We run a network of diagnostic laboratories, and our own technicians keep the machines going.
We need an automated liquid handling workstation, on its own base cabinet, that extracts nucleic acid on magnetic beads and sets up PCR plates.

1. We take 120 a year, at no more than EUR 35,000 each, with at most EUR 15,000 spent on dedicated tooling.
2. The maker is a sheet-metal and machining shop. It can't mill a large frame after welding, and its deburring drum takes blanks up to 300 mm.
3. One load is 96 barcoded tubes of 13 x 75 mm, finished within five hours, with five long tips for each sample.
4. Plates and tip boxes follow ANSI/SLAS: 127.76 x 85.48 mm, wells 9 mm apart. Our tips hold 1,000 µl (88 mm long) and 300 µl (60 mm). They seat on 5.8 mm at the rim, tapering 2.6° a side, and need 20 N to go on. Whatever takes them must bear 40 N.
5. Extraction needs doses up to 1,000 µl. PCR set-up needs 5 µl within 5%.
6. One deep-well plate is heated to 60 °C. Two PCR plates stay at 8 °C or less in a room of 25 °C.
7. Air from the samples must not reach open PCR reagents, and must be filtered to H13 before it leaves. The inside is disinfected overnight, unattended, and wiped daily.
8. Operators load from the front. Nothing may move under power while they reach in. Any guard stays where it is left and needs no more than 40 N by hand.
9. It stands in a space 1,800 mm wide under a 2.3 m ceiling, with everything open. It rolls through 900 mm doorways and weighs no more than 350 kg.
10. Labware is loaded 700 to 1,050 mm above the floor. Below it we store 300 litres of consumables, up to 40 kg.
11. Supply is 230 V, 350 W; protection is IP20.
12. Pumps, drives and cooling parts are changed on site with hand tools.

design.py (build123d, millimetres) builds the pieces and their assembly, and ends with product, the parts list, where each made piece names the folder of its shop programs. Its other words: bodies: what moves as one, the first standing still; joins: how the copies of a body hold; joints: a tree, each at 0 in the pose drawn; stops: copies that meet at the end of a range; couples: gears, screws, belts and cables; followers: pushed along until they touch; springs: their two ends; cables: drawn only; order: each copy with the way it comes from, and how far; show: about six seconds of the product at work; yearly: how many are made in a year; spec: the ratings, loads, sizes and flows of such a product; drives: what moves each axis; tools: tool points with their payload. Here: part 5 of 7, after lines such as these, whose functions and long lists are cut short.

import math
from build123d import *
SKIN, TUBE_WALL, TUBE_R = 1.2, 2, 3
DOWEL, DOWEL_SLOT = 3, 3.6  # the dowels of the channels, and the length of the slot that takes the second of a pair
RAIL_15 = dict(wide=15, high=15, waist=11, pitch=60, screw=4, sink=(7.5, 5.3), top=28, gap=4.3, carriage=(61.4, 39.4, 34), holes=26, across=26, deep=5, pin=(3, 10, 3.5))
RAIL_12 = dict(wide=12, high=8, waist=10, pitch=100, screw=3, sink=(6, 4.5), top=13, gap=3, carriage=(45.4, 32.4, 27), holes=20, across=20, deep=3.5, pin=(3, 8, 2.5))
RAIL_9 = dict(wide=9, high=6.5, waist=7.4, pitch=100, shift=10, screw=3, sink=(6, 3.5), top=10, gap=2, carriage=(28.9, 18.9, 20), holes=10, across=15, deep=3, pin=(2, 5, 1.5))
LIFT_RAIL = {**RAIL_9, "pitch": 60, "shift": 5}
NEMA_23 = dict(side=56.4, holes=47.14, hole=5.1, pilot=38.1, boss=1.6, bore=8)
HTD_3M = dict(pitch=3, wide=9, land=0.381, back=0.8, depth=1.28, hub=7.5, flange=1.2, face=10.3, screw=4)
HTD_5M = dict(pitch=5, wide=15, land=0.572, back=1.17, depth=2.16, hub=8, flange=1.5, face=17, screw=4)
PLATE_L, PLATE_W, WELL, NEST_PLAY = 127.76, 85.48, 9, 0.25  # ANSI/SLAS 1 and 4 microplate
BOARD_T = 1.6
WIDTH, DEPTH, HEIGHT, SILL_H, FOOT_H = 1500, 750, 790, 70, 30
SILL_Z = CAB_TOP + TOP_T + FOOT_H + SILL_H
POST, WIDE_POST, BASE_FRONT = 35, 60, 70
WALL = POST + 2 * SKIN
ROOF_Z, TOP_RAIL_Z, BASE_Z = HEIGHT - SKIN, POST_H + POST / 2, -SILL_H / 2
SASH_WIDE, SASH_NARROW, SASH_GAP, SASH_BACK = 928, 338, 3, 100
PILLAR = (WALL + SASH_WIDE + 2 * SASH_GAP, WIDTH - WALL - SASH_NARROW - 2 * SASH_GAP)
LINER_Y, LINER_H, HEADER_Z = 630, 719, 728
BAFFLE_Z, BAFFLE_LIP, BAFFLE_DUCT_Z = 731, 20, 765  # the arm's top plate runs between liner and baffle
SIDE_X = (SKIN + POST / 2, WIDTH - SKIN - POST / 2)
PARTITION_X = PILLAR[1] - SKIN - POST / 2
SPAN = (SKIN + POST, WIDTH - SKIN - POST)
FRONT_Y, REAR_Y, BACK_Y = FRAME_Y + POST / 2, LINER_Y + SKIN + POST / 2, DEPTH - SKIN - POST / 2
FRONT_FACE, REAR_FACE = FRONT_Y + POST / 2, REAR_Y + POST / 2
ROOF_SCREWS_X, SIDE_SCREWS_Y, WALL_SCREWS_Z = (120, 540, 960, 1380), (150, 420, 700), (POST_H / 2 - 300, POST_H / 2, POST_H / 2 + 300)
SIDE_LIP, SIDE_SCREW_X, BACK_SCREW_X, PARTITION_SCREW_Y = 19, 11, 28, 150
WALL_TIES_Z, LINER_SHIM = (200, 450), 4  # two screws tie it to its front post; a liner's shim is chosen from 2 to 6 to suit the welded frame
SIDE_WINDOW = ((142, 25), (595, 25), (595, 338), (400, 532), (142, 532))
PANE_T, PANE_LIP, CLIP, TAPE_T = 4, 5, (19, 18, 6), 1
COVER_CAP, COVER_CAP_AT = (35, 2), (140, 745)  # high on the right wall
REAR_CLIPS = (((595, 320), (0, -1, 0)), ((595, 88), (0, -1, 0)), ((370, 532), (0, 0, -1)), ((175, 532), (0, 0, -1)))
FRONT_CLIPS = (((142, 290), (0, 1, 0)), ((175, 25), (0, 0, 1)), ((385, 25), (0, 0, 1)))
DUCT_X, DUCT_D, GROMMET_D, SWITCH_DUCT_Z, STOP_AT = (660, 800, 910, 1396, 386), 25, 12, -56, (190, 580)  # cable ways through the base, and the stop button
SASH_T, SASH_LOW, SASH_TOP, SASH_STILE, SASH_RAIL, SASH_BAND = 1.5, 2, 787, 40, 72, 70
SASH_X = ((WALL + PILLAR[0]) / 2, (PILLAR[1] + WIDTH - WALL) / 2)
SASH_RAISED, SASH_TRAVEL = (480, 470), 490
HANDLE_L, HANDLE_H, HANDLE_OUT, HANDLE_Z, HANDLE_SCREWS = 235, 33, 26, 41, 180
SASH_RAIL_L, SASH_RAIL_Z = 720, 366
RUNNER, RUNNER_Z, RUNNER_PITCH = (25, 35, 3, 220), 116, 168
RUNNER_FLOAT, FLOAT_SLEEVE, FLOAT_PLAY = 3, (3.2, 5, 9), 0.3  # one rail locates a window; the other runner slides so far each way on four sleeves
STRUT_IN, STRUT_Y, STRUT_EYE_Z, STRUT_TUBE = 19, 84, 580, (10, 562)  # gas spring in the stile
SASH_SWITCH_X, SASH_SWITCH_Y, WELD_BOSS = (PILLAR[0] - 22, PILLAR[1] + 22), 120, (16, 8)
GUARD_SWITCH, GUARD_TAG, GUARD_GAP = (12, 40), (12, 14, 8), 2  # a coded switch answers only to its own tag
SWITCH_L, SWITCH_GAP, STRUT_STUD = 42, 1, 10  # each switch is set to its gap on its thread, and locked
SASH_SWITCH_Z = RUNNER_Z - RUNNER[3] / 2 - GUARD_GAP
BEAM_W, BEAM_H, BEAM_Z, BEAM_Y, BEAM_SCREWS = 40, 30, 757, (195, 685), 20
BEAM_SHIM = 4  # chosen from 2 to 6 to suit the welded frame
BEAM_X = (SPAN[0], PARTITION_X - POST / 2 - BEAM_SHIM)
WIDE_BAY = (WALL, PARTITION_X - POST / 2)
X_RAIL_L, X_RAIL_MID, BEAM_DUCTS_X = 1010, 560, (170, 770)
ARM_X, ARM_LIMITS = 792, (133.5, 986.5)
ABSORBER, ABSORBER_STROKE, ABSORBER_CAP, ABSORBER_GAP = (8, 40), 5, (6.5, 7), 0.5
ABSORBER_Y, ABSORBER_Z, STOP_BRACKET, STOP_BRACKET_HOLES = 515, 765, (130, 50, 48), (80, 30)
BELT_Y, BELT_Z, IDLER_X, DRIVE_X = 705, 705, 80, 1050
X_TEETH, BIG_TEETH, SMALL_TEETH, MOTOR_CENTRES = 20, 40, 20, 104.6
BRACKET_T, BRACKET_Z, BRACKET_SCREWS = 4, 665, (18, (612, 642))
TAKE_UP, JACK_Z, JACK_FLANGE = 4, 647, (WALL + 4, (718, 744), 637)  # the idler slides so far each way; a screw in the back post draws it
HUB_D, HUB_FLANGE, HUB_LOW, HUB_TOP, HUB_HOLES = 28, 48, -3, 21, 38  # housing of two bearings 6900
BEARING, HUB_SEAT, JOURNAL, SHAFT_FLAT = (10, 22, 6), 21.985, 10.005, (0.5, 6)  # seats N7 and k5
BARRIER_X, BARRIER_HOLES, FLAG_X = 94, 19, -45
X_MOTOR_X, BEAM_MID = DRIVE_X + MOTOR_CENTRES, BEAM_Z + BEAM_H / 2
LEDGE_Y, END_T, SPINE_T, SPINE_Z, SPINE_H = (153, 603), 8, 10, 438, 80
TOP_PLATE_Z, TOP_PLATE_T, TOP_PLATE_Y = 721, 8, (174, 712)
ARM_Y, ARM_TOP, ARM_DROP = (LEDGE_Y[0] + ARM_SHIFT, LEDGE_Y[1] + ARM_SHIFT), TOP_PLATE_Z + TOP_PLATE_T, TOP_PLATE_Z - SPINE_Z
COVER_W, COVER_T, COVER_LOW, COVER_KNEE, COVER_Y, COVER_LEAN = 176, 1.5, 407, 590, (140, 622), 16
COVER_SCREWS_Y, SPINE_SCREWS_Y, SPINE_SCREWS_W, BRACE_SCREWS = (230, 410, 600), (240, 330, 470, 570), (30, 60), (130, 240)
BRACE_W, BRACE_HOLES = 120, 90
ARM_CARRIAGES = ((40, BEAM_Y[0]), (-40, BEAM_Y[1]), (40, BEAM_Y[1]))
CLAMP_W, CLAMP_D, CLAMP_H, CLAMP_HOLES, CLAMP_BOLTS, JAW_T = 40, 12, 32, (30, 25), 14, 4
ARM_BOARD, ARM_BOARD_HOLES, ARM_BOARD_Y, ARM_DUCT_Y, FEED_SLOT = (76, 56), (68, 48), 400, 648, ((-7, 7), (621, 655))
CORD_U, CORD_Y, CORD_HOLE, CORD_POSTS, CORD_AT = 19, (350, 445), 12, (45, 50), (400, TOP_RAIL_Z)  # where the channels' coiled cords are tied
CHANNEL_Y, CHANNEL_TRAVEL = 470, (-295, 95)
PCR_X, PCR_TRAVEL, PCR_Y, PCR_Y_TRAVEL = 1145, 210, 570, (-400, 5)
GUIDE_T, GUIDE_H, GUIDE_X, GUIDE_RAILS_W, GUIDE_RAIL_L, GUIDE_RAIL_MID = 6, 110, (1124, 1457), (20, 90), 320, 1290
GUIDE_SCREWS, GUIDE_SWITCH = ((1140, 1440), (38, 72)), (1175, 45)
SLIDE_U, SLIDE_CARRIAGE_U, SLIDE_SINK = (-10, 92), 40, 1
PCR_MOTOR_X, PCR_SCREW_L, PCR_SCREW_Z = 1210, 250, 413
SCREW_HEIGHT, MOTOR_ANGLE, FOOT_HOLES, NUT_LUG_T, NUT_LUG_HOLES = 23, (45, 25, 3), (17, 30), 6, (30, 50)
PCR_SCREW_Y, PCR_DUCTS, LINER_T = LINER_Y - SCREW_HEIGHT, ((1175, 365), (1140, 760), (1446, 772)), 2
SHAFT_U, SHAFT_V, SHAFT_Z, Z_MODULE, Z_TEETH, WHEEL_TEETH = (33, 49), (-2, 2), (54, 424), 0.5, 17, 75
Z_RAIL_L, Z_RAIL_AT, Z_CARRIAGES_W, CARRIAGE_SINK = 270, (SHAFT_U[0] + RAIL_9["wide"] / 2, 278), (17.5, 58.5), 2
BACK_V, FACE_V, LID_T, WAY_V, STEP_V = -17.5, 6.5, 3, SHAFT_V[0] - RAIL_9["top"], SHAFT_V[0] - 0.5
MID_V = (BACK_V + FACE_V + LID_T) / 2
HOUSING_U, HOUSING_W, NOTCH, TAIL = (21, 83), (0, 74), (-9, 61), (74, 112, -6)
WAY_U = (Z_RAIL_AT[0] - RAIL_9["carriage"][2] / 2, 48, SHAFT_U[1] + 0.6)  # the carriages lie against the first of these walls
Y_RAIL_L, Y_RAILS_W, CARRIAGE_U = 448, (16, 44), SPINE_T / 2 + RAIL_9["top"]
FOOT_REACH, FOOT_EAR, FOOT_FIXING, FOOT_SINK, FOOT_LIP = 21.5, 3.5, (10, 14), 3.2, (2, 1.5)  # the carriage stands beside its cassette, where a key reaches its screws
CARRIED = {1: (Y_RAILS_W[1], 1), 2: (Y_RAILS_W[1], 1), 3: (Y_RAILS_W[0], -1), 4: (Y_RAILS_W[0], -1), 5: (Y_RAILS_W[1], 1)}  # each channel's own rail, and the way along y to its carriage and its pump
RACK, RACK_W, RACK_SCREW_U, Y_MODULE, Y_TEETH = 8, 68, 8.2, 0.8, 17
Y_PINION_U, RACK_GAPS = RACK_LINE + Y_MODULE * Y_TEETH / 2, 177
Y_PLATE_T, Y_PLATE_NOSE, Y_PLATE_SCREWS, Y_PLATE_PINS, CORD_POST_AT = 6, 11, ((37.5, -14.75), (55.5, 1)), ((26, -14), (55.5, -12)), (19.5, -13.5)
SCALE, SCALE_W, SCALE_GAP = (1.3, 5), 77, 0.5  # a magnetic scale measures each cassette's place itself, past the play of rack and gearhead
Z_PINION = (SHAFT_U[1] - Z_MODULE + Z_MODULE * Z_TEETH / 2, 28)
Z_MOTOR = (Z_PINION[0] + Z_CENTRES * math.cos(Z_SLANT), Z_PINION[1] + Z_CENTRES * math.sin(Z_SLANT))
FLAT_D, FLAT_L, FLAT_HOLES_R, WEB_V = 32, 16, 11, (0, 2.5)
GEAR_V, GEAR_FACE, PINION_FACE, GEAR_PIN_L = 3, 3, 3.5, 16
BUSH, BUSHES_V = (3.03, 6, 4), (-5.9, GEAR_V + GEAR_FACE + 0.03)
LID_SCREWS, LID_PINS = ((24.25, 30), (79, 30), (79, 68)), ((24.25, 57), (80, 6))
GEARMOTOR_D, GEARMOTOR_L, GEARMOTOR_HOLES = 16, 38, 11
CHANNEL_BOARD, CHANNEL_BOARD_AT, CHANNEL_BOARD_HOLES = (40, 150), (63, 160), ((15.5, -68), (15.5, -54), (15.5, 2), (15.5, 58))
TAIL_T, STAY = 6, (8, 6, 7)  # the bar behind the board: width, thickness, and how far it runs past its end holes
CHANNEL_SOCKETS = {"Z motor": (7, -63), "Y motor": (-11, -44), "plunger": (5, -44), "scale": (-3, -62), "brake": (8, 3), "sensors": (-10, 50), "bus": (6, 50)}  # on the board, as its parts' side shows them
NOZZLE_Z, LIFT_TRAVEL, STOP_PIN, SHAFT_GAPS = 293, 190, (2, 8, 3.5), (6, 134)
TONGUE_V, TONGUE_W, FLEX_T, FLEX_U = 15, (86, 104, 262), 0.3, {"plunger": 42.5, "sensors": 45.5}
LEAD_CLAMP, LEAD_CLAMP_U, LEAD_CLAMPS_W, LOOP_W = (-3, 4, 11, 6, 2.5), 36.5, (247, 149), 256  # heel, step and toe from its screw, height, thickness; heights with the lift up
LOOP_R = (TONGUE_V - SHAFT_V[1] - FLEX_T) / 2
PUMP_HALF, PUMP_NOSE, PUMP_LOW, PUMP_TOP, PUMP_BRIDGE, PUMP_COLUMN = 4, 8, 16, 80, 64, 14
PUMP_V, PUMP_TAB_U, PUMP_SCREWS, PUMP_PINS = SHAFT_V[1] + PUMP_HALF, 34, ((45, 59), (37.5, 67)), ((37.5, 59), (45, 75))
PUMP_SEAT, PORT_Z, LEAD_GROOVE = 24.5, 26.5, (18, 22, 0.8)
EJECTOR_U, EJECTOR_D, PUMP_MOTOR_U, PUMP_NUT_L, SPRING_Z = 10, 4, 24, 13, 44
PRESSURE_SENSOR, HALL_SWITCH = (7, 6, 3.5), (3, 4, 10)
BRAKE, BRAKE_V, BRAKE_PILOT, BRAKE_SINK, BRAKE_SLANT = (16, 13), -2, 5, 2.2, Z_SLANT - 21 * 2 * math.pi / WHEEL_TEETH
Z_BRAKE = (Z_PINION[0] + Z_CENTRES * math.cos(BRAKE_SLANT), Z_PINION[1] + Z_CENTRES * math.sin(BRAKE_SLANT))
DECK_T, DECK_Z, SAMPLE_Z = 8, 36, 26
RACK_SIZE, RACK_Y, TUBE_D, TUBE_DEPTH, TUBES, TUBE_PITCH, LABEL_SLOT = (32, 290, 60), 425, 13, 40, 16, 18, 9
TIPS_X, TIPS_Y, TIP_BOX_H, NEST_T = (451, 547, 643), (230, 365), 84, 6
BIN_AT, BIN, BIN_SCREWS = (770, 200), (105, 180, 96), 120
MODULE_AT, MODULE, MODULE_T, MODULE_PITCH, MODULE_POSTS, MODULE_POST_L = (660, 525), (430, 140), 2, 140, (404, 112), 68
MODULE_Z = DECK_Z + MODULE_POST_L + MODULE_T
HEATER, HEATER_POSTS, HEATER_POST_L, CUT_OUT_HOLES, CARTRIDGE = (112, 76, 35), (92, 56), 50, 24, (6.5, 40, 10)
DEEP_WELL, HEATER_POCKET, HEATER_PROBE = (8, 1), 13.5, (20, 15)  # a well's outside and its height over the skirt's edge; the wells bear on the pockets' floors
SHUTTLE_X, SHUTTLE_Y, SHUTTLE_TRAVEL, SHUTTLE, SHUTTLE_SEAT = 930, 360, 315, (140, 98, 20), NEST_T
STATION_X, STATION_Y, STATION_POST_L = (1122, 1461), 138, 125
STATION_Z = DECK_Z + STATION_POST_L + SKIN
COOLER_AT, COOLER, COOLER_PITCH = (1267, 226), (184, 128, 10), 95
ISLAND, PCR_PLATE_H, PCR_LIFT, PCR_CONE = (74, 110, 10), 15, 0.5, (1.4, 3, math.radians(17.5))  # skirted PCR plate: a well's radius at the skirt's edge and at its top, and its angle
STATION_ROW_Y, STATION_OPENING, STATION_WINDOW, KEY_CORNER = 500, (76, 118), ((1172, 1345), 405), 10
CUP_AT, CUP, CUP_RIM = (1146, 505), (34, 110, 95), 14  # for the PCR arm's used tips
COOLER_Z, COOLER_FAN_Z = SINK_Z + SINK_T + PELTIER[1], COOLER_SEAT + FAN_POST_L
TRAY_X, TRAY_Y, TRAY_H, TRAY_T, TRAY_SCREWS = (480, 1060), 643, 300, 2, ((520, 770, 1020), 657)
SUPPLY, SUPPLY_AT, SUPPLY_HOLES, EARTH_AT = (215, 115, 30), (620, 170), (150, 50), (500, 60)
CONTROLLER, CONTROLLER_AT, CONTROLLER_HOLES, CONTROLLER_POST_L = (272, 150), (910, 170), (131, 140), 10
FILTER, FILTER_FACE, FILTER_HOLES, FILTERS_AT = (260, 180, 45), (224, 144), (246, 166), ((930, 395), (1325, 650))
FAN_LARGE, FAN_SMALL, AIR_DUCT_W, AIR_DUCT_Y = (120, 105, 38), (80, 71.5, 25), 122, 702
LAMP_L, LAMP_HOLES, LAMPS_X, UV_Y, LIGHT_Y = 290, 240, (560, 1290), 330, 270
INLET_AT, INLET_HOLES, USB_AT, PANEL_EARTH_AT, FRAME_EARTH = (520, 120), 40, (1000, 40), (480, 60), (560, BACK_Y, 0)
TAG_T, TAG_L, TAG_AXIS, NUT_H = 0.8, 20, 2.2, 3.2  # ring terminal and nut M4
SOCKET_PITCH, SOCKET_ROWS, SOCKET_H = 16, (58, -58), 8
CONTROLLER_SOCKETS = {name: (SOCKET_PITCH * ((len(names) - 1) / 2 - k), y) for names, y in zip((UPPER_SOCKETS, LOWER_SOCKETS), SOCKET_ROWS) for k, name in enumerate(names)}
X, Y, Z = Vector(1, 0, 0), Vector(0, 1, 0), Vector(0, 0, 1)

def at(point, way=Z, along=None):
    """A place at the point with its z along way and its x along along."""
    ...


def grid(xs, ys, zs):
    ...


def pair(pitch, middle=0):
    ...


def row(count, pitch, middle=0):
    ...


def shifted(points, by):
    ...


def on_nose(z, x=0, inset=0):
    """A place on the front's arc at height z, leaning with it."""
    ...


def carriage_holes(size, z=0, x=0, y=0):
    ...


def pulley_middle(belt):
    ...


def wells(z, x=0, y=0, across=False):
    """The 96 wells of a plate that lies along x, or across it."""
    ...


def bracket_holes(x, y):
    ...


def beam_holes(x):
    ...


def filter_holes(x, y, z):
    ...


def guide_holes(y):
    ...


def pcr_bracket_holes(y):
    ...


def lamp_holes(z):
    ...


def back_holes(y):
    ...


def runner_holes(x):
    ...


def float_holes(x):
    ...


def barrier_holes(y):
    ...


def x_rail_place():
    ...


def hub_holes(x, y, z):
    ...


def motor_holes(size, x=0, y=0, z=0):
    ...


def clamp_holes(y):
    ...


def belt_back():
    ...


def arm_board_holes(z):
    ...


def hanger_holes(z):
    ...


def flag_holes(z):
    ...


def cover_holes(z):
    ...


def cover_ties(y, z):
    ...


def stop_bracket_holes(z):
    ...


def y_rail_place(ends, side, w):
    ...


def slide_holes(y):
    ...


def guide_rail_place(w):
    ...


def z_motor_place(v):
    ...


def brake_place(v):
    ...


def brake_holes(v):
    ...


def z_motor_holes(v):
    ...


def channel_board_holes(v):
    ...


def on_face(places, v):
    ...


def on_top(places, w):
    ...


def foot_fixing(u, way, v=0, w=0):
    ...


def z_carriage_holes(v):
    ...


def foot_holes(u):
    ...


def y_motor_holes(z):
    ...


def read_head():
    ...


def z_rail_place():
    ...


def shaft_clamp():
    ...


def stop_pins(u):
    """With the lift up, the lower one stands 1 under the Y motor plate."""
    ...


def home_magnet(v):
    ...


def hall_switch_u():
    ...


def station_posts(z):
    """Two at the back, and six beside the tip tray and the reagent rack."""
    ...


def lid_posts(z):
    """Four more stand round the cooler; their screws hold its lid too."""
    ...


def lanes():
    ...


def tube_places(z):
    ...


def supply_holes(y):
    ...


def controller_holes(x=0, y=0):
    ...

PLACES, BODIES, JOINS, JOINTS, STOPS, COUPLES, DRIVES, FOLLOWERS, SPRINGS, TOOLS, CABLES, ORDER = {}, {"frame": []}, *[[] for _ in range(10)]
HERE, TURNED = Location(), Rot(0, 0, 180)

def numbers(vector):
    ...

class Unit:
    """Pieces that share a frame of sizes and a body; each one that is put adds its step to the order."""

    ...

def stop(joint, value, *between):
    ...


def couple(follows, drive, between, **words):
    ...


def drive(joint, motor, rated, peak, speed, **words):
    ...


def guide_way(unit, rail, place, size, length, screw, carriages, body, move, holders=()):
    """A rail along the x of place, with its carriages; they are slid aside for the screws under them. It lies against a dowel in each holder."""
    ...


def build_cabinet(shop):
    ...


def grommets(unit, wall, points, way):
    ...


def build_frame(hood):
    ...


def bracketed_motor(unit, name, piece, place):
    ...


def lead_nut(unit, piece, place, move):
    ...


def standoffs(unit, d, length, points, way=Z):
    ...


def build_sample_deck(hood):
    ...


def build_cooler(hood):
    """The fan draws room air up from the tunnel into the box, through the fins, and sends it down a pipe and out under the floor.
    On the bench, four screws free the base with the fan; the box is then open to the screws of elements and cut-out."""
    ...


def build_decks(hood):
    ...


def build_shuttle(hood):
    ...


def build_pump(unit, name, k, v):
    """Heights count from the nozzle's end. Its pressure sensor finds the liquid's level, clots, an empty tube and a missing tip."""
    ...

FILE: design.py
def cassette_y(k, y):
    """Where the toothed shaft stands whose nozzle is at y."""
    return y - CARRIED[k][1] * PUMP_V


def fit_y_rail(arm, k, y, side, ends, beam):
    w, toward = CARRIED[k]
    carriage = side * (cassette_y(k, y) + toward * FOOT_REACH - sum(ends) / 2) + MID_V
    guide_way(arm, "Y 9 rail", y_rail_place(ends, side, SPINE_Z + w), RAIL_9, Y_RAIL_L, 8, [carriage], f"channel {k}", 30 * side * X, [beam] * 2)


def fit_scale(arm, ends, side, beam):
    arm.put("Y scale", at((side * SPINE_T / 2, sum(ends) / 2, SPINE_Z + SCALE_W), side * X), 20 * side * X, glue=[beam])


def fit_lead_clamp(unit, point, way):
    seat = unit.within(at(point, way))
    seat.put("Lead clamp", HERE, 10 * Z)
    seat.screws("Button", 2.5, 6, [(0, 0, LEAD_CLAMP[-1])], Z)


def build_lift(unit, name, lift, k):
    """The toothed shaft on its profile rail; the two carriages stand still in the cassette."""
    bar = unit.aside(f"toothed shaft {k}", Pos(0, 0, NOZZLE_Z - SPINE_Z), lift)
    shaft = bar.put("Toothed shaft")
    bar.dowels(*STOP_PIN, stop_pins(SHAFT_U[0]), -X, shaft)
    bar.put("Home magnet", at(home_magnet(SHAFT_V[0]), Y), -10 * Y, glue=[shaft])
    carriages = [SPINE_Z - NOZZLE_Z + w - Z_RAIL_AT[1] for w in Z_CARRIAGES_W]
    guide_way(bar, "Z 9 rail", z_rail_place(), LIFT_RAIL, Z_RAIL_L, 6, carriages, name, -30 * Y, [shaft] * 2)
    fit_lead_clamp(bar, shaft_clamp(), Y)
    unit.fit(bar, 40 * Y)
    unit.screws("Button", 3, 6, z_carriage_holes(BACK_V + CARRIAGE_SINK), -Y)
    return shaft

def build_channel(arm, k, nozzle_y, side, rack, rack_middle, reach):
    """A cassette on one side of the spine; its sizes count from the spine's middle and underside, and from the middle of its toothed shaft."""
    name, pinion_y, lift, wheel, rotor, braked = [f"{part} {k}" for part in ("channel", "Y pinion", "lift", "Z wheel", "Z rotor", "Z brake")]
    (w, toward), y = CARRIED[k], cassette_y(k, nozzle_y)
    unit, face = arm.aside(name, Pos(0, y, SPINE_Z) * (HERE if side > 0 else TURNED), name), side * toward
    housing = unit.put("Channel housing")
    foot = unit.within(Pos(0, MID_V, w) * Rot(0 if face > 0 else 180, 0, 0))
    foot.dowels(DOWEL, 10, 5, foot_fixing(HOUSING_U[0], -1), -X, housing)
    foot.put("Channel foot", HERE, -20 * X)
    foot.screws("Cap", 3, 8, foot_fixing(CARRIAGE_U + FOOT_SINK, 1), -X)
    bushes = [at((Z_PINION[0], v, Z_PINION[1]), Y) for v in BUSHES_V]
    unit.put("Gear bush", bushes[0], 20 * Y, press=[housing])
    flat = unit.put_unit("Z stator", "Z rotor", rotor, z_motor_place(WEB_V[0]), -30 * Y)
    unit.screws("Cap", 2, 5, z_motor_holes(WEB_V[1]), Y)
    small = unit.within(body=rotor).put("Motor pinion", z_motor_place(GEAR_V), 10 * Y, glue=[flat[1]])
    shaft = build_lift(unit, name, lift, k)
    brake = unit.put_unit("Brake case", "Brake shaft", braked, brake_place(BRAKE_V), -30 * Y)
    unit.screws("Cap", 2, 5, brake_holes(WEB_V[1] - BRAKE_SINK), Y)
    held = unit.within(body=braked).put("Motor pinion", brake_place(GEAR_V), 10 * Y, glue=[brake[1]])
    gears = unit.aside(wheel, Pos(Z_PINION[0], 0, Z_PINION[1]), wheel)
    pin = gears.put("Gear pin", at((0, BUSHES_V[0], 0), Y))
    big = gears.put("Z wheel", Location((0, GEAR_V, 0), z_motor_place(0).orientation), 10 * Y, press=[pin])
    output = gears.put("Z pinion", at((0, -PINION_FACE / 2, 0), Y, -X), -10 * Y, press=[pin])
    unit.fit(gears, 20 * Y)
    unit.dowels(DOWEL, 8, LID_T, on_face(LID_PINS, FACE_V), Y, housing)
    cover = unit.aside(f"lid {k}")
    cover.put("Gear bush", bushes[1], -10 * Y, press=[cover.put("Channel lid")])
    fit_lead_clamp(cover, (LEAD_CLAMP_U, TONGUE_V, LEAD_CLAMPS_W[1]), -Y)
    unit.fit(cover, 10 * Y)
    unit.screws("Button", 3, 8, on_face(LID_SCREWS, FACE_V + LID_T), Y)
    low, top, turn = HOUSING_W[1], HOUSING_W[1] + Y_PLATE_T, math.degrees(2 / (Y_MODULE * Y_TEETH))
    unit.dowels(DOWEL, 10, 5, on_top(Y_PLATE_PINS, low), Z, housing)
    head = unit.aside(f"Y drive {k}")
    plate = head.put("Y motor plate", Pos(0, 0, low))
    axis = Pos(Y_PINION_U, 0, 0) * Rot(0, 0, 180 + side * turn * (y - rack_middle))
    motor = [head.add("Y motor", at((Y_PINION_U, 0, top), -Z, Y)), head.add("Y motor shaft", axis * at((0, 0, top), -Z), pinion_y)]
    head.step(motor, 30 * Z)
    head.screws("Cap", 2, 6, y_motor_holes(low + 2.5), -Z)
    pinion = head.within(body=pinion_y).put("Y pinion", axis * Pos(0, 0, RACK_W - RACK / 2 + 0.5), -20 * Z, glue=[motor[1]])
    head.put("Read head", Pos(Y_PLATE_NOSE - read_head()[0] / 2, 0, low), -10 * X, glue=[plate])
    standoffs(head, 3, CORD_POSTS[0], on_top([CORD_POST_AT], top))
    unit.fit(head, 16 * Z, -40 * Y)
    unit.screws("Cap", 3, 12, on_top(Y_PLATE_SCREWS, top), Z)
    card = unit.aside(f"board {k}")
    card.put("Board stay")
    standoffs(card, 3, TAIL_T, channel_board_holes(TAIL[2] - TAIL_T)[2:], Y)
    card.put("Channel board", at((CHANNEL_BOARD_AT[0], TAIL[2], CHANNEL_BOARD_AT[1]), Y, -X), 20 * Y)
    card.screws("Button", 3, 5, channel_board_holes(TAIL[2] + BOARD_T)[2:], Y)
    unit.fit(card, 210 * Z)
    unit.screws("Button", 3, 12, channel_board_holes(TAIL[2] + BOARD_T)[:2], Y)
    moving = unit.within(Pos(0, 0, NOZZLE_Z - SPINE_Z), lift)
    moving.dowels(DOWEL, 10, 6, on_face(PUMP_PINS, face * SHAFT_V[1]), face * Y, shaft)
    pump = build_pump(unit, lift, k, face * PUMP_V)
    unit.fit(pump, 30 * face * Y)
    moving.screws("Cap", 3, 12, on_face(PUMP_SCREWS, face * (PUMP_V + PUMP_HALF)), face * Y)
    fitted = Unit(foot.frame, name, arm.steps)
    if toward > 0:
        arm.fit(unit, 120 * side * X)
        fitted.screws("Button", 3, 6, foot_holes(CARRIAGE_U + FOOT_EAR), X)
    else:  # a rear cassette slides up to those in front, which are pushed away for the screws
        arm.fit(unit, 2.2 * side * X, 40 * Y, 120 * side * X)
        ahead = [copy for body, copies in BODIES.items() if body.split()[-1] in map(str, range(1, k - 1)) for copy in copies]
        fitted.screws("Button", 3, 6, foot_holes(CARRIAGE_U + FOOT_EAR), X, aside=dict.fromkeys(ahead, arm.way(-60 * Y)))
    arm.joint(name, "slide", (side * CARRIAGE_U, y, SPINE_Z + w), Y, reach)
    unit.joint(pinion_y, "hinge", (Y_PINION_U, 0, RACK_W), Z)
    unit.joint(lift, "slide", (Z_RAIL_AT[0], SHAFT_V[0], Z_PINION[1]), Z, (-LIFT_TRAVEL, 0))
    unit.joint(wheel, "hinge", (Z_PINION[0], 0, Z_PINION[1]), Y)
    unit.joint(braked, "hinge", (Z_BRAKE[0], 0, Z_BRAKE[1]), Y)
    unit.joint(rotor, "hinge", (Z_MOTOR[0], 0, Z_MOTOR[1]), Y)
    couple(pinion_y, name, (pinion, rack), ratio=side * turn)
    couple(wheel, lift, (output, shaft), ratio=math.degrees(2 / (Z_MODULE * Z_TEETH)))
    couple(rotor, wheel, (small, big), ratio=-WHEEL_TEETH / Z_TEETH)
    couple(braked, wheel, (held, big), ratio=-WHEEL_TEETH / Z_TEETH)
    drive(name, motor, 7, 20, 300)
    drive(lift, flat, 21, 45, 240, brake=True)
    return unit, moving, pump


def fit_end(arm, piece, y, way, heights=SPINE_SCREWS_W):
    arm.put(piece, Pos(0, min(y, y + way.Y * END_T), SPINE_Z), 20 * way)
    arm.screws("Cap", 4, 16, grid(0, y + way.Y * END_T, [SPINE_Z + w for w in heights]), way)


def add_racks(arm, ends, sides):
    return {side: arm.add("Y rack", Pos(0, sum(ends) / 2, SPINE_Z + RACK_W) * (HERE if side > 0 else TURNED)) for side in sides}


def fit_racks(arm, racks, ends, front_plate):
    """The racks slide in from the front, under the pinions, and are lifted into mesh; the front plate then shuts them in."""
    arm.step(racks.values(), -(RACK + 0.8) * Z, (ends[0] - ends[1] - 20) * Y)
    fit_end(arm, front_plate, ends[0], -Y)
    for y, way in zip(ends, (-Y, Y)):
        arm.screws("Cap", 3, 12, grid([side * RACK_SCREW_U for side in racks], y + way.Y * END_T, SPINE_Z + RACK_W), way)


def build_gantry(hood):
    gantry = hood.aside("gantry")
    arm = gantry.within(Pos(ARM_X, 0, 0), "sample arm")
    spine = arm.put("Spine", Pos(0, 0, SPINE_Z))
    for side in (-1, 1):
        fit_scale(arm, ARM_Y, side, spine)
    fit_end(arm, "Rear plate", ARM_Y[1], Y, SPINE_SCREWS_W + BRACE_SCREWS)
    racks = add_racks(arm, ARM_Y, (1, -1))
    rows = [(k + 1, CHANNEL_Y + k * WELL, (1, -1)[k % 2]) for k in range(4)]
    for k, y, side in rows:
        fit_y_rail(arm, k, y, side, ARM_Y, spine)
    channels = [build_channel(arm, k, y, side, racks[side], sum(ARM_Y) / 2, CHANNEL_TRAVEL) for k, y, side in rows]
    fit_racks(arm, racks, ARM_Y, "Front plate")
    plate = arm.aside("top plate")
    plate.put("Top plate")
    plate.put("Chain hanger", HERE, -20 * Z)
    plate.screws("Cap", 3, 8, hanger_holes(TOP_PLATE_Z - 2), -Z)
    clamp = plate.put("Belt clamp", Pos(0, belt_back(), BELT_Z), -20 * Z)
    plate.screws("Cap", 4, 40, grid(pair(CLAMP_BOLTS), belt_back() - CLAMP_D / 2, TOP_PLATE_Z - CLAMP_H), -Z)
    plate.put("Home flag", HERE, 20 * Z)
    plate.screws("Cap", 3, 8, flag_holes(ARM_TOP + COVER_T), Z)
    plate.put("Stop bracket", HERE, 20 * Z)
    plate.screws("Cap", 4, 12, stop_bracket_holes(ARM_TOP + BRACKET_T), Z)
    for side, rail, limit in zip((-1, 1), (SPAN[0], WIDE_BAY[1]), ARM_LIMITS):
        plate.put("Shock absorber", at((rail - limit - side * ABSORBER_GAP, ABSORBER_Y, ABSORBER_Z), side * X), 40 * side * X)
        plate.put("Lock nut", at((side * STOP_BRACKET[0] / 2, ABSORBER_Y, ABSORBER_Z), side * X), 40 * side * X)
    arm.fit(plate, 30 * Z)
    arm.screws("Cap", 4, 16, grid(0, SPINE_SCREWS_Y, ARM_TOP) + grid(pair(BRACE_HOLES), ARM_Y[1] + END_T / 2, ARM_TOP), Z)
    standoffs(arm, 3, 6, arm_board_holes(ARM_TOP))
    arm.put("Arm board", Pos(0, ARM_BOARD_Y, ARM_TOP + 6), 20 * Z)
    arm.screws("Button", 3, 5, arm_board_holes(ARM_TOP + 6 + BOARD_T), Z)
    for y in BEAM_Y:
        beam = gantry.aside(f"X beam at {y}", Pos(0, y, 0))
        bar = beam.put("X beam")
        guide_way(beam, "X 15 rail", x_rail_place(), RAIL_15, X_RAIL_L, 16, [ARM_X + x - X_RAIL_MID for x, v in ARM_CARRIAGES if v == y], "sample arm", -40 * Z, [bar] * 2)
        if y == BEAM_Y[0]:
            beam.put("Light barrier", Pos(BARRIER_X, -BEAM_W / 2, BEAM_Z + 8), -20 * Y)
            beam.screws("Cap", 3, 8, barrier_holes(-BEAM_W / 2 - 3), -Y)
        gantry.fit(beam, 40 * Z)
    arm.screws("Cap", 4, 12, [p for x, y in ARM_CARRIAGES for p in carriage_holes(RAIL_15, TOP_PLATE_Z, x, y)], -Z)
    cover = arm.aside("arm cover")
    front = cover.put("Arm cover front")
    for piece, way in (("Left arm cover side", -X), ("Arm cover side", X)):
        cover.put(piece, HERE, 30 * way, weld=[front])
    arm.fit(cover, -500 * Y)
    arm.screws("Button", 3, 8, cover_holes(ARM_TOP + COVER_T), Z)
    arm.screws("Button", 3, 8, cover_ties(ARM_Y[1], COVER_LOW), -Z)
    hood.fit(gantry, BEAM_SHIM / 2 * X, 520 * Z)
    hood.screws("Cap", 6, 16, beam_holes(BEAM_X[0] - TUBE_WALL), -X, -60 * X)
    hood.put_all("Beam shim", grid(BEAM_X[1], BEAM_Y, BEAM_MID), 40 * Z)
    hood.screws("Cap", 6, 20, beam_holes(WIDE_BAY[1] + TUBE_WALL), X, 60 * X)
    hood.joint("sample arm", "slide", (ARM_X, BEAM_Y[1], BEAM_Z), X, [x - ARM_X for x in ARM_LIMITS])
    return arm, channels, clamp


def fit_pulley(unit, piece, belt, bore, place, flat=SHAFT_FLAT[0]):
    pulley = unit.within(place)
    copy = pulley.put(piece, HERE, 35 * Z)
    long = 6 if bore > 8 else 4
    pulley.screws("Set", belt["screw"], long, [(bore / 2 - flat + long, 0, belt["hub"] / 2)], X)
    return copy


def fit_hub(bracket, name, shaft, x, way, flat=SHAFT_FLAT[0]):
    """A shaft in two bearings 6900, with a pulley of the X belt on its top. No force of the press passes through the balls: the lower bearing goes on the bare shaft
    by its inner ring, from way, and then into the hub by its outer ring; a flat ram takes both rings of the upper one, while an anvil backs the shaft's end and the hub."""
    hub = bracket.aside(name, Pos(x, BELT_Y, BRACKET_Z))
    housing, spindle, rings = hub.put("Bearing hub"), hub.aside(f"{name} spindle", body=name), ("Bearing outer ring", "Bearing inner ring")
    journal = spindle.put(shaft)
    lower = spindle.within(body=hub.body).put_unit(*rings, name, Pos(0, 0, HUB_LOW), 55 * way)
    hub.fit(spindle, -60 * Z)
    upper = hub.put_unit(*rings, name, Pos(0, 0, HUB_TOP - BEARING[2]), 40 * Z)
    for outer, inner in (lower, upper):
        JOINS.extend([[outer, housing, "press"], [journal, inner, "press"]])
    bracket.fit(hub, 40 * Z)
    seat = bracket.within(Pos(x, BELT_Y, BRACKET_Z))
    seat.screws("Cap", 4, 8, hub_holes(0, 0, 4), Z)
    seat.joint(name, "hinge", (0, 0, 0), Z)
    turning = seat.within(body=name)
    turning.put("Spacer ring", Pos(0, 0, HUB_TOP), 35 * Z)
    return turning, fit_pulley(turning, "X pulley", HTD_5M, BEARING[0], Pos(0, 0, HUB_TOP + 1), flat)


def build_x_drive(hood, arm, clamp):
    idler = hood.aside("idler bracket")
    idler.put("Idler bracket")
    _, far = fit_hub(idler, "idler", "Idler shaft", IDLER_X, Z, 0)
    hood.fit(idler, 50 * X, 100 * Y)
    bracket = hood.aside("drive bracket")
    bracket.put("Drive bracket")
    shaft, near = fit_hub(bracket, "jackshaft", "Jackshaft", DRIVE_X, -Z)
    shaft.put("Spacer ring", Pos(0, 0, HUB_LOW - 1), -30 * Z)
    big = fit_pulley(shaft, "Large pulley", HTD_3M, BEARING[0], at((0, 0, HUB_LOW - 1), -Z))
    seat = bracket.within(at((X_MOTOR_X, BELT_Y, BRACKET_Z), -Z, -Y))
    motor = seat.put_unit("X motor", "X motor shaft", "X rotor", HERE, -40 * Z)
    seat.screws("Cap", 4, 10, motor_holes(NEMA_23, z=-5), -Z)
    small = fit_pulley(seat.within(body="X rotor"), "Small pulley", HTD_3M, NEMA_23["bore"], Pos(0, 0, 1 - HUB_LOW))
    bracket.joint("X rotor", "hinge", (X_MOTOR_X, BELT_Y, BRACKET_Z), Z)
    short = bracket.add("Motor belt", Pos(DRIVE_X, BELT_Y, BRACKET_Z + HUB_LOW - 1 - pulley_middle(HTD_3M)))
    bracket.step([short], in_place="wound")  # an endless belt, laid over both pulleys while the motor is loose
    hood.fit(bracket, 120 * Y)
    for x in (SIDE_X[0], PARTITION_X):
        hood.screws("Cap", 4, 12, bracket_holes(x, REAR_FACE + BRACKET_T), Y, 16 * Y, -80 * Z, 60 * X, 120 * Y)
    hood.screws("Cap", 4, 25, [(JACK_FLANGE[0] + BRACKET_T, BACK_Y, JACK_Z)], X)
    long = hood.add("X belt", Pos(IDLER_X, BELT_Y, BELT_Z))
    hood.step([long], in_place="wound")  # likewise, with the idler's bracket slid in
    jaw = belt_back() + HTD_5M["back"] + HTD_5M["land"]
    arm.put("Belt jaw", Pos(0, jaw, BELT_Z), 6 * Y, -50 * Z)
    arm.screws("Cap", 3, 14, shifted(clamp_holes(jaw + JAW_T), BELT_Z * Z), Y)
    couple("jackshaft", "sample arm", (near, clamp), belt=long, ratio=360 / (X_TEETH * HTD_5M["pitch"]))
    couple("idler", "jackshaft", (far, near), belt=long)
    couple("X rotor", "jackshaft", (small, big), belt=short)
    drive("sample arm", motor, 70, 130, 500)


def build_pcr_wall(hood):
    """The narrow bay's rear wall, with the PCR arm on it."""
    wall = hood.aside("PCR wall")
    liner = wall.put("Narrow liner")
    grommets(wall, liner, [(x, LINER_Y + LINER_T / 2, z) for x, z in PCR_DUCTS], Y)
    wall.put_all("Clinch nut", [at(p, Y) for p in pcr_bracket_holes(LINER_Y + LINER_T)], 10 * Y, press=[liner])
    plate = wall.put("Guide plate", HERE, -20 * Y)
    wall.screws("Cap", 4, 8, guide_holes(LINER_Y + LINER_T), Y)
    front = LINER_Y - GUIDE_T
    wall.put("Proximity switch", at((GUIDE_SWITCH[0], LEDGE_Y[1] + END_T + SWITCH_GAP, SPINE_Z + GUIDE_SWITCH[1]), -Y), -50 * Y)
    wall.put("Lock nut", at((GUIDE_SWITCH[0], front, SPINE_Z + GUIDE_SWITCH[1]), -Y, X), -20 * Y)
    for w in GUIDE_RAILS_W:
        datum = [plate] * 2 if w == GUIDE_RAILS_W[0] else ()
        guide_way(wall, "PCR 12 rail", guide_rail_place(w), RAIL_12, GUIDE_RAIL_L, 8, [PCR_X + SLIDE_CARRIAGE_U - GUIDE_RAIL_MID], "PCR arm", -30 * Y, datum)
    group, motor = bracketed_motor(wall, "PCR screw", "PCR", at((PCR_MOTOR_X, PCR_SCREW_Y, PCR_SCREW_Z), X, -Y))
    wall.fit(group, -60 * Y)
    wall.screws("Cap", 4, 8, pcr_bracket_holes(LINER_Y - MOTOR_ANGLE[2]), -Y)
    ledge = wall.aside("PCR ledge", Pos(PCR_X, 0, 0), "PCR arm")
    beam = ledge.put("PCR beam", Pos(0, 0, SPINE_Z))
    fit_scale(ledge, LEDGE_Y, 1, beam)
    fit_end(ledge, "Slide plate", LEDGE_Y[1], Y)
    racks = add_racks(ledge, LEDGE_Y, (1,))
    fit_racks(ledge, racks, LEDGE_Y, "PCR front plate")
    wall.fit(ledge, -30 * Y)
    arm = wall.within(Pos(PCR_X, 0, 0), "PCR arm")
    arm.screws("Cap", 3, 10, shifted(slide_holes(LEDGE_Y[1] + SLIDE_SINK), SPINE_Z * Z), -Y)
    lug = arm.aside("nut lug", Pos(SLIDE_U[1], PCR_SCREW_Y, PCR_SCREW_Z))
    lug.put("Nut lug")
    nut = lead_nut(lug, "PCR", at((NUT_LUG_T, 0, 0), X), 20)
    arm.fit(lug, 260 * X)
    arm.screws("Cap", 4, 12, grid(SLIDE_U[1] + NUT_LUG_T, PCR_SCREW_Y, [SPINE_Z + w for w in NUT_LUG_HOLES]), X)
    fit_y_rail(arm, 5, PCR_Y, 1, LEDGE_Y, beam)
    channel = build_channel(arm, 5, PCR_Y, 1, racks[1], sum(LEDGE_Y) / 2, PCR_Y_TRAVEL)
    hood.fit(wall, -LINER_SHIM / 2 * X, 820 * Z)
    hood.screws("Button", 4, 12, grid(WIDTH - WALL - LINER_T, REAR_Y, WALL_SCREWS_Z), -X)
    hood.put("Narrow liner shim", Pos(PILLAR[1], 0, 0), 820 * Z)
    hood.screws("Button", 4, 16, grid(PILLAR[1] + LINER_SHIM + LINER_T, REAR_Y, WALL_SCREWS_Z), X)
    fit_filter(hood, *FILTERS_AT[1], LINER_T, 10, "Supply fan")
    standoffs(hood, 4, CORD_POSTS[1], [(PARTITION_X + POST / 2, *CORD_AT)], X)
    hood.joint("PCR arm", "slide", (PCR_X, front, SPINE_Z + GUIDE_H / 2), X, (0, PCR_TRAVEL))
    couple("PCR screw", "PCR arm", (motor[1], nut), ratio=-360 / 8, unit=True)
    drive("PCR arm", motor, 50, 120, 100)
    return channel


def fit_filter(unit, x, z, t, screw, fan):
    """Filtered air is blown into the PCR bay and drawn out of the sample bay, so that it passes the hatch in one way only."""
    front, back = LINER_Y + t + FILTER[2], LINER_Y + t + FILTER[2] + FAN_LARGE[2]
    unit.put("Filter", at((x, LINER_Y + t, z), Y), 40 * Y)
    unit.screws("Button", 4, screw, filter_holes(x, LINER_Y, z), -Y)
    unit.put(fan, at((x, front, z), Y) if fan == "Supply fan" else at((x, back, z), -Y), 40 * Y)
    unit.screws("Cap", 4, 45, grid(pair(FAN_LARGE[1], x), back, pair(FAN_LARGE[1], z)), Y)


def build_chambers(hood):
    hood.put_all("Inner skin", grid(pair(WIDTH - 2 * WALL + SKIN, WIDTH / 2), 0, 0), -700 * Y)
    hood.put("Partition", HERE, 800 * Z)
    hood.screws("Button", 4, 10, grid(PILLAR[1], PARTITION_SCREW_Y, WALL_SCREWS_Z), X)
    standoffs(hood, 4, STATION_POST_L, station_posts(DECK_Z) + lid_posts(DECK_Z))
    hood.put("Station", HERE, 800 * Z)
    hood.screws("Button", 4, 8, station_posts(STATION_Z), Z)
    wall = hood.aside("wide liner")
    liner = wall.put("Wide liner")
    wall.put("Recess", HERE, 20 * Y, weld=[liner])
    wall.put("Chain trough", HERE, 20 * Y, weld=[liner])
    hood.fit(wall, LINER_SHIM / 2 * X, 820 * Z)
    hood.screws("Button", 4, 12, grid(WALL + SKIN, REAR_Y, WALL_SCREWS_Z), X)
    hood.put("Wide liner shim", Pos(WIDE_BAY[1] - LINER_SHIM, 0, 0), 820 * Z)
    hood.screws("Button", 4, 16, grid(WIDE_BAY[1] - LINER_SHIM - SKIN, REAR_Y, WALL_SCREWS_Z), -X)
    fit_filter(hood, *FILTERS_AT[0], SKIN, 8, "Exhaust fan")


def controller_place():
    return at((CONTROLLER_AT[0], TRAY_Y + TRAY_T + CONTROLLER_POST_L, CONTROLLER_AT[1]), Y, -X)


def supply_place():
    return at((SUPPLY_AT[0], TRAY_Y + TRAY_T, SUPPLY_AT[1]), Y, X)


def earth_tags():
    """On the tray's stud: the inlet's earth under a nut of its own, and over that the leads to supply, frame and back panel."""
    stud = at((EARTH_AT[0], TRAY_Y + TRAY_T, EARTH_AT[1]), Y, Z)
    return [stud] + [stud * Pos(0, 0, NUT_H + k * TAG_T) * Rot(0, 0, 90 * k) for k in (1, 2, 3)]


def panel_tag():
    return at((PANEL_EARTH_AT[0], DEPTH - SKIN, PANEL_EARTH_AT[1]), -Y, Z)


def fit_earth(unit, sheet, t, tags):
    way = tags[0].z_axis.direction
    unit.put("Earth stud", tags[0] * Pos(0, 0, -t), -20 * way, press=[sheet])
    for k, tag in enumerate(tags):
        unit.put("Ring terminal", tag, 20 * way)
        if k in (0, len(tags) - 1):
            unit.put("Nut M4", tag * Pos(0, 0, TAG_T), 20 * way)


def build_electrics(hood):
    tray, back = hood.aside("electrics"), TRAY_Y + TRAY_T
    plate = tray.put("Electrics tray")
    fit_earth(tray, plate, TRAY_T, earth_tags())
    tray.put("Power supply", supply_place(), 20 * Y)
    tray.screws("Button", 4, 6, supply_holes(TRAY_Y), -Y)
    mounts = lambda y: [(x, y, z) for x, z in controller_holes(*CONTROLLER_AT)]
    tray.put_all("Clinch standoff", [at(p, Y) for p in mounts(TRAY_Y)], -20 * Y, press=[plate])
    tray.put("Controller board", controller_place(), 20 * Y)
    tray.screws("Button", 3, 6, mounts(back + CONTROLLER_POST_L + BOARD_T), Y)
    hood.fit(tray, 130 * Y)
    hood.screws("Button", 4, 10, grid(*TRAY_SCREWS, TRAY_T), Z)
    hood.put("Ring terminal", Pos(FRAME_EARTH) * TURNED, 20 * Z)
    hood.screws("Button", 4, 10, shifted([FRAME_EARTH], TAG_T * Z), Z)


def build_side(hood, piece, side):
    """side is -1 on the left; x counts from the middle of the wall."""
    wall = hood.aside(piece.lower(), Pos(SIDE_X[side > 0], 0, 0))
    skin = wall.put(piece, Pos(side * WALL / 2, 0, 0))
    wall.put("Wall nose", Pos(-side * SKIN / 2, 0, 0), -20 * side * X, weld=[skin])
    for strip in ("Front reveal", "Rear reveal"):
        wall.put(strip, HERE, -20 * side * X, weld=[skin])
    tape = wall.put("Side glazing tape", Pos(side * (POST - TAPE_T) / 2, 0, 0), -50 * side * X, glue=[skin])
    wall.put("Side pane", Pos(side * ((POST - PANE_T) / 2 - TAPE_T), 0, 0), -50 * side * X, glue=[tape])
    for (y, z), way in REAR_CLIPS + FRONT_CLIPS:
        clip = wall.within(at((0, y, z), Vector(way), -side * X))
        clip.put("Pane clip", HERE, 20 * Z)
        clip.put("Tapping screw", Pos(0, 0, CLIP[2]), 15 * Z)
    if side < 0:
        wall.put("Stop button", at((-WALL / 2, *STOP_AT), -X), -40 * X)
        wall.put("Panel nut", at((-POST / 2, *STOP_AT), X), 40 * X)
    else:
        wall.put("Cover cap", at((WALL / 2, *COVER_CAP_AT), X), 20 * X, glue=[skin])
    hood.fit(wall, 8 * Z, 60 * side * X)
    hood.screws("Button", 4, 14, grid(SIDE_X[side > 0], SIDE_WINDOW[0][0], WALL_TIES_Z), Y, 24 * Y, -80 * side * X, -300 * Y)
    hood.screws("Button", 4, 10, grid(SIDE_X[side > 0], SIDE_SCREWS_Y, HEIGHT), Z)
    hood.screws("Button", 4, 10, grid(WIDTH / 2 + side * (WIDTH / 2 - SIDE_SCREW_X), DEPTH, WALL_SCREWS_Z), Y)


def build_covers(hood):
    pillar = hood.aside("pillar")
    front = pillar.put("Pillar nose")
    cheeks = [pillar.put("Pillar cheek", Pos(x, 0, 0), 20 * way, weld=[front]) for x, way in ((PILLAR[0] + SKIN / 2, -X), (PILLAR[1] - SKIN / 2, X))]
    pillar.put("Pillar cap", HERE, 20 * Z, weld=cheeks)
    hood.fit(pillar, -150 * Y)
    build_side(hood, "Left skin", -1)
    build_side(hood, "Right skin", 1)
    roof = hood.aside("roof")
    baffle = roof.put("Baffle", HERE, -20 * Z, weld=[roof.put("Roof")])
    roof.put_all("Baffle sleeve", [at(p, Y) for p in grid(BEAM_DUCTS_X, LINER_Y - 4, BAFFLE_DUCT_Z)], -20 * Y, glue=[baffle])
    roof.put_all("Light bar", grid(LAMPS_X, LIGHT_Y, ROOF_Z), -30 * Z)
    roof.put_all("UV lamp", grid(LAMPS_X, UV_Y, ROOF_Z), -30 * Z)
    roof.screws("Button", 4, 8, lamp_holes(HEIGHT), Z)
    hood.fit(roof, 80 * Z)
    hood.screws("Button", 4, 10, grid(ROOF_SCREWS_X, (FRONT_Y, BACK_Y), HEIGHT), Z)
    back, inside = hood.aside("back panel"), DEPTH - SKIN
    panel = back.put("Back panel")
    for turn in (0, 180):
        back.put_all("Air duct half", [Pos(x, 0, z) * Rot(0, turn, 0) for x, z in FILTERS_AT], -20 * Y, weld=[panel])
    fit_earth(back, panel, SKIN, [panel_tag()])
    back.put("Mains inlet", at((INLET_AT[0], DEPTH, INLET_AT[1]), Y), 40 * Y)
    back.screws("Button", 3, 10, grid(pair(INLET_HOLES, INLET_AT[0]), DEPTH + 3, INLET_AT[1]), Y)
    back.put_all("Nut M3", [at(p, -Y) for p in grid(pair(INLET_HOLES, INLET_AT[0]), inside, INLET_AT[1])], -30 * Y)
    back.put("USB socket", at((USB_AT[0], DEPTH, USB_AT[1]), Y), 40 * Y)
    back.put("Panel nut", at((USB_AT[0], inside, USB_AT[1]), -Y), -40 * Y)
    hood.fit(back, 80 * Y)
    hood.screws("Button", 4, 10, back_holes(DEPTH), Y)

def hang_window(hood, size, wide, middle, raised, sprung, guarded):
    """sprung: the sides, -1 or 1, whose stile holds a gas spring; guarded: the side that is screwed to its carriages, and stands over its switch."""
    name = f"{size.lower()} window"
    for side in (-1, 1):
        wall = at((middle + side * (wide / 2 + SASH_GAP), FRONT_Y, SASH_RAIL_Z), -side * X, Z)
        guide_way(hood, "Window 12 rail", wall, RAIL_12, SASH_RAIL_L, 12, pair(RUNNER_PITCH, RUNNER_Z + raised - SASH_RAIL_Z), name, -30 * side * X)
    sash = hood.aside(name, Pos(middle, 0, raised), name)
    face = sash.put(f"{size} window face")
    cheeks = [sash.put(piece, Pos(side * wide / 2, 0, 0), 50 * side * X, weld=[face]) for piece, side in (("Left window cheek", -1), ("Right window cheek", 1))]
    bottom = sash.put(f"{size} window bottom", HERE, -30 * Z, weld=[face, *cheeks])
    inset = wide / 2 + SASH_GAP - RAIL_12["top"]
    for side, cheek in zip((-1, 1), cheeks):
        piece, gap = ("Window runner", 0) if side == guarded else ("Floating runner", RUNNER_FLOAT)
        angle = sash.put(piece, Pos(side * (inset - gap), SASH_BACK, RUNNER_Z) * Rot(0, 90 + 90 * side, 0), 20 * Y, weld=[cheek])
        if side == guarded:
            sash.put("Guard tag", Pos(side * (inset - RUNNER[2] - GUARD_TAG[0] / 2), SASH_SWITCH_Y, SASH_SWITCH_Z + GUARD_GAP), -20 * Z, glue=[angle])
        if side in sprung:
            sash.put("Spring lug", at((side * (wide / 2 - SASH_T), STRUT_Y, STRUT_EYE_Z), -side * X), -50 * side * X, weld=[cheek])
    glazing = sash.aside(f"{name} pane")
    tape = glazing.put(f"{size} glazing tape", HERE, -20 * Y, glue=[glazing.put(f"{size} pane")])
    sash.fit(glazing, 28 * Y, 200 * Z, 27 * Y, 500 * Z)
    top = sash.aside(f"{name} cap")  # it closes the frame over the pane
    cap = top.put(f"{size} window cap")
    for side in (-1, 1):
        top.put("Window cap end", Pos(side * (wide - SASH_T) / 2, 0, 0), 20 * side * X, weld=[cap])
    sash.fit(top, 2 * Z, -60 * Y)
    JOINS.extend([tape, frame, "glue"] for frame in (face, cap))
    buffer = sash.put(f"{size} window buffer", HERE, -20 * Z, glue=[bottom])
    sash.put("Window handle", on_nose(HANDLE_Z), -20 * Y)
    sash.within(on_nose(HANDLE_Z)).screws("Button", 4, 8, grid(pair(HANDLE_SCREWS), SASH_T, 0), Y)
    for side in sprung:
        x = side * (wide / 2 - STRUT_IN)
        barrel, rod = sash.add("Gas spring tube", Pos(x, STRUT_Y, 0)), sash.add("Gas spring rod", Pos(x, STRUT_Y, -raised), "frame")
        sash.step([barrel, rod], -60 * side * X)
        sash.screws("Cap", 6, 20, [(x - side * 5, STRUT_Y, STRUT_EYE_Z)], -side * X)
    hood.fit(sash, (STRUT_STUD + 1) * Z, -200 * Y)
    hung, out = hood.within(Pos(middle, SASH_BACK, RUNNER_Z + raised), name), guarded * X
    hung.screws("Cap", 3, 6, runner_holes(guarded * (inset - RUNNER[2])), -out, -60 * out, -280 * Z, -200 * Y)
    hung.put_all("Float sleeve", [at(p, out) for p in float_holes(-guarded * inset)], 60 * out, -280 * Z, -200 * Y)
    hung.screws("Button", 3, 12, float_holes(guarded * (FLOAT_SLEEVE[2] - inset)), out, 60 * out, -280 * Z, -200 * Y)
    hood.joint(name, "slide", (middle, FRONT_Y, RUNNER_Z + raised), Z, (-raised, SASH_TRAVEL - raised), holds_by=[rod, barrel])
    stop(name, -raised, buffer, "Front sill-1")
    stop(name, SASH_TRAVEL - raised, barrel, rod)


def load_labware(hood):
    for x in lanes():
        lane = hood.within(Pos(x, RACK_Y, SAMPLE_Z))
        rack = lane.put("Sample rack", HERE, 20 * Z, rests=["Sample deck-1"])
        if x in lanes()[:4]:
            lane.put_all("Sample tube", tube_places(RACK_SIZE[2] - TUBE_DEPTH)[:2], 50 * Z, rests=[rack])
    boxes = hood.put_all("Tip box", grid(TIPS_X, TIPS_Y, DECK_Z), 20 * Z, rests=["Main deck-1"])
    hood.put_all("Long tip", wells(DECK_Z + TIP_BOX_H - 1, TIPS_X[0], TIPS_Y[0], True)[:12], 100 * Z, rests=boxes[:1])
    hood.put("Bin liner", Pos(*BIN_AT, DECK_Z), 110 * Z, rests=["Waste bin-1"])
    spots = grid(row(3, MODULE_PITCH, MODULE_AT[0]), MODULE_AT[1], MODULE_Z)
    hood.put("Reagent trough", Pos(spots[0]), 20 * Z, rests=["Module cover-1"])
    hood.put("Deep-well plate", Pos(*MODULE_AT, DECK_Z + HEATER_POST_L + HEATER[2] - HEATER_POCKET - DEEP_WELL[1]), 60 * Z, rests=["Heater block-1"])
    hood.put("Deep-well plate", Pos(spots[2]), 60 * Z, rests=["Module cover-1"])
    hood.within(body="shuttle").put("Deep-well plate", Pos(SHUTTLE_X, SHUTTLE_Y, DECK_Z + RAIL_12["top"] + SHUTTLE[2] - SHUTTLE_SEAT), 110 * Z, -100 * X, -450 * Y, rests=["Shuttle-1"])
    hood.put("Tip cup", Pos(*CUP_AT, STATION_Z), 98 * Z, 70 * X, 15 * Z, -600 * Y, rests=["Station-1"])
    columns = pair(COOLER_PITCH, COOLER_AT[0])
    hood.put_all("PCR plate", grid(columns, COOLER_AT[1], COOLER_Z + COOLER[2] + PCR_LIFT), 30 * Z, rests=["Cold block-1"])
    tips = hood.put("Tip tray", Pos(columns[0], STATION_ROW_Y, STATION_Z), 20 * Z, rests=["Station-1"])
    hood.put_all("Short tip", wells(STATION_Z + 7, columns[0], STATION_ROW_Y, True)[:6], 60 * Z, rests=[tips])
    hood.put("Reagent rack", Pos(columns[1], STATION_ROW_Y, STATION_Z), 50 * Z, -600 * Y, rests=["Station-1"])


def build():
    shop = Unit()
    hood = shop.within(Pos(0, 0, SILL_Z))
    build_cabinet(shop)
    build_frame(hood)
    build_decks(hood)
    build_sample_deck(hood)
    build_shuttle(hood)
    build_chambers(hood)
    arm, channels, clamp = build_gantry(hood)
    pcr_channel = build_pcr_wall(hood)
    build_x_drive(hood, arm, clamp)
    build_electrics(hood)
    build_covers(hood)
    hang_window(hood, "Wide", SASH_WIDE, SASH_X[0], SASH_RAISED[0], (-1, 1), 1)
    hang_window(hood, "Narrow", SASH_NARROW, SASH_X[1], SASH_RAISED[1], (-1,), -1)
    build_cooler(hood)
    load_labware(hood)
    lay_cables(hood, arm, channels, pcr_channel)


# ---------------------------------------------------------------- cables
# A lead of several cores is one line, a coiled cord is drawn straight, and its plug and the ties that hold it to the walls are left out
def cable(d, spots, finish="black rubber", radius=0):
    """A cable along straight runs between the spots, bent round each corner."""
    runs = [b - a for (_, a), (_, b) in zip(spots, spots[1:])]
    room = [run.length * (0.95 if k in (0, len(runs) - 1) else 0.48) for k, run in enumerate(runs)]
    ways = [run.normalized() for run in runs]
    through = [(*spots[0], ways[0])]
    for k, (body, corner) in enumerate(spots[1:-1]):
        bend = min(radius or 4 * d + 2, room[k], room[k + 1])
        through += [(body, corner - ways[k] * bend, ways[k]), (body, corner + ways[k + 1] * bend, ways[k + 1])]
    through.append((*spots[-1], ways[-1]))
    CABLES.append({"d": d, "finish": finish, "through": [[body, numbers(point), numbers(way)] for body, point, way in through]})


def walk(start, *steps):
    """Corners from start; each step ("x", value) moves one coordinate to its value."""
    corners = [tuple(start)]
    for axis, value in steps:
        corner = tuple(value if name == axis else old for name, old in zip("xyz", corners[-1]))
        if math.dist(corner, corners[-1]) > 0.01:
            corners.append(corner)
    return corners


def plug(name):
    return tuple((controller_place() * Pos(*CONTROLLER_SOCKETS[name], BOARD_T + SOCKET_H)).position)


def lay_channel(channel, moving, pump):
    """Flat leads to motors, brake, sensors and read head; it returns where the coiled cord ends.
    Those of the pump lie side by side in one flex circuit. It is bonded up the toothed shaft's free face to its clamp, and has 130 free to the clamp on the tongue, which is never over 99 away."""
    face, socket = FACE_V, {name: (CHANNEL_BOARD_AT[0] - x, TAIL[2] + BOARD_T + 6, CHANNEL_BOARD_AT[1] + y) for name, (x, y) in CHANNEL_SOCKETS.items()}
    plate, flat = HOUSING_W[1] + Y_PLATE_T, "grey plastic"
    top, post = plate + GEARMOTOR_L, plate + CORD_POSTS[0]
    cable(1, channel.spots(*walk(socket["Y motor"], ("y", face + 2), ("z", top + 14), ("x", Y_PINION_U), ("y", 0), ("z", top))), flat)
    cable(1, channel.spots(*walk(socket["Z motor"], ("y", face), ("x", Z_MOTOR[0]), ("z", plate + 4), ("y", WEB_V[0] - 2), ("z", Z_MOTOR[1] + FLAT_D / 2))), flat)
    cable(1, channel.spots(*walk(socket["scale"], ("y", face + 2), ("x", Y_PLATE_NOSE - 2), ("y", 0), ("z", plate))), flat)
    behind = walk((Z_BRAKE[0], BRAKE_V - BRAKE[1], Z_BRAKE[1]), ("y", BACK_V - FLEX_T / 2), ("x", WAY_U[1] - 2), ("z", HOUSING_W[1] - 6), ("x", Z_MOTOR[0] + 3), ("y", WEB_V[0] - 2), ("z", plate + 2))
    cable(FLEX_T, channel.spots(*behind, *walk(socket["brake"], ("y", face), ("x", Z_MOTOR[0] + 3), ("z", plate + 2))[::-1]), flat)
    groove, tab, crown = (PUMP_HALF - LEAD_GROOVE[2] / 2, sum(LEAD_GROOVE[:2]) / 2), SHAFT_U[1] + 2, LOOP_W + LOOP_R
    tails = {"plunger": (("z", socket["plunger"][2]),), "sensors": (("z", LEAD_CLAMPS_W[1] - 12), ("x", CHANNEL_BOARD_AT[0] + 2), ("y", face + 2), ("z", socket["sensors"][2]))}
    nose = -PUMP_NOSE - PRESSURE_SENSOR[1] / 2
    for v, colour in zip(row(3, 1), ("red", "black", "white")):  # the Hall switch's supply, return and signal
        cable(0.6, pump.spots(*grid(hall_switch_u(), v, (PUMP_TOP - HALL_SWITCH[2], PORT_Z + PRESSURE_SENSOR[0] / 2))), f"{colour} plastic")
    rise = (("x", PUMP_TAB_U - 1), ("z", SHAFT_Z[0] - 2), ("x", tab), ("z", PUMP_TOP + 5))
    for name, foot in (("plunger", walk((PUMP_MOTOR_U, 0, PUMP_BRIDGE - GEARMOTOR_L), ("z", groove[1]), *rise)),
                       ("sensors", walk((nose, 0, PORT_Z - PRESSURE_SENSOR[0] / 2), ("z", groove[1]), ("y", groove[0]), *rise))):
        corner, bonded = tuple((moving.frame.inverse() * pump.frame * Pos(foot[-1])).position), SHAFT_V[1] + FLEX_T / 2
        along = walk(corner, ("y", bonded), ("z", PUMP_TOP + 12), ("x", FLEX_U[name]), ("z", shaft_clamp()[2]))
        loop = walk((FLEX_U[name], bonded, crown), ("y", TONGUE_V - FLEX_T / 2), *tails[name], ("x", socket[name][0]), ("y", socket[name][1]))
        cable(FLEX_T, pump.spots(*foot) + moving.spots(*along[1:]) + channel.spots(*loop), "amber plastic", LOOP_R)
    return channel.spots(*walk(socket["bus"], ("y", face + 3), ("z", post + 14), ("x", CORD_POST_AT[0] + 8), ("z", post + 3), ("y", CORD_POST_AT[1]), ("x", CORD_POST_AT[0] - 4))[::-1])
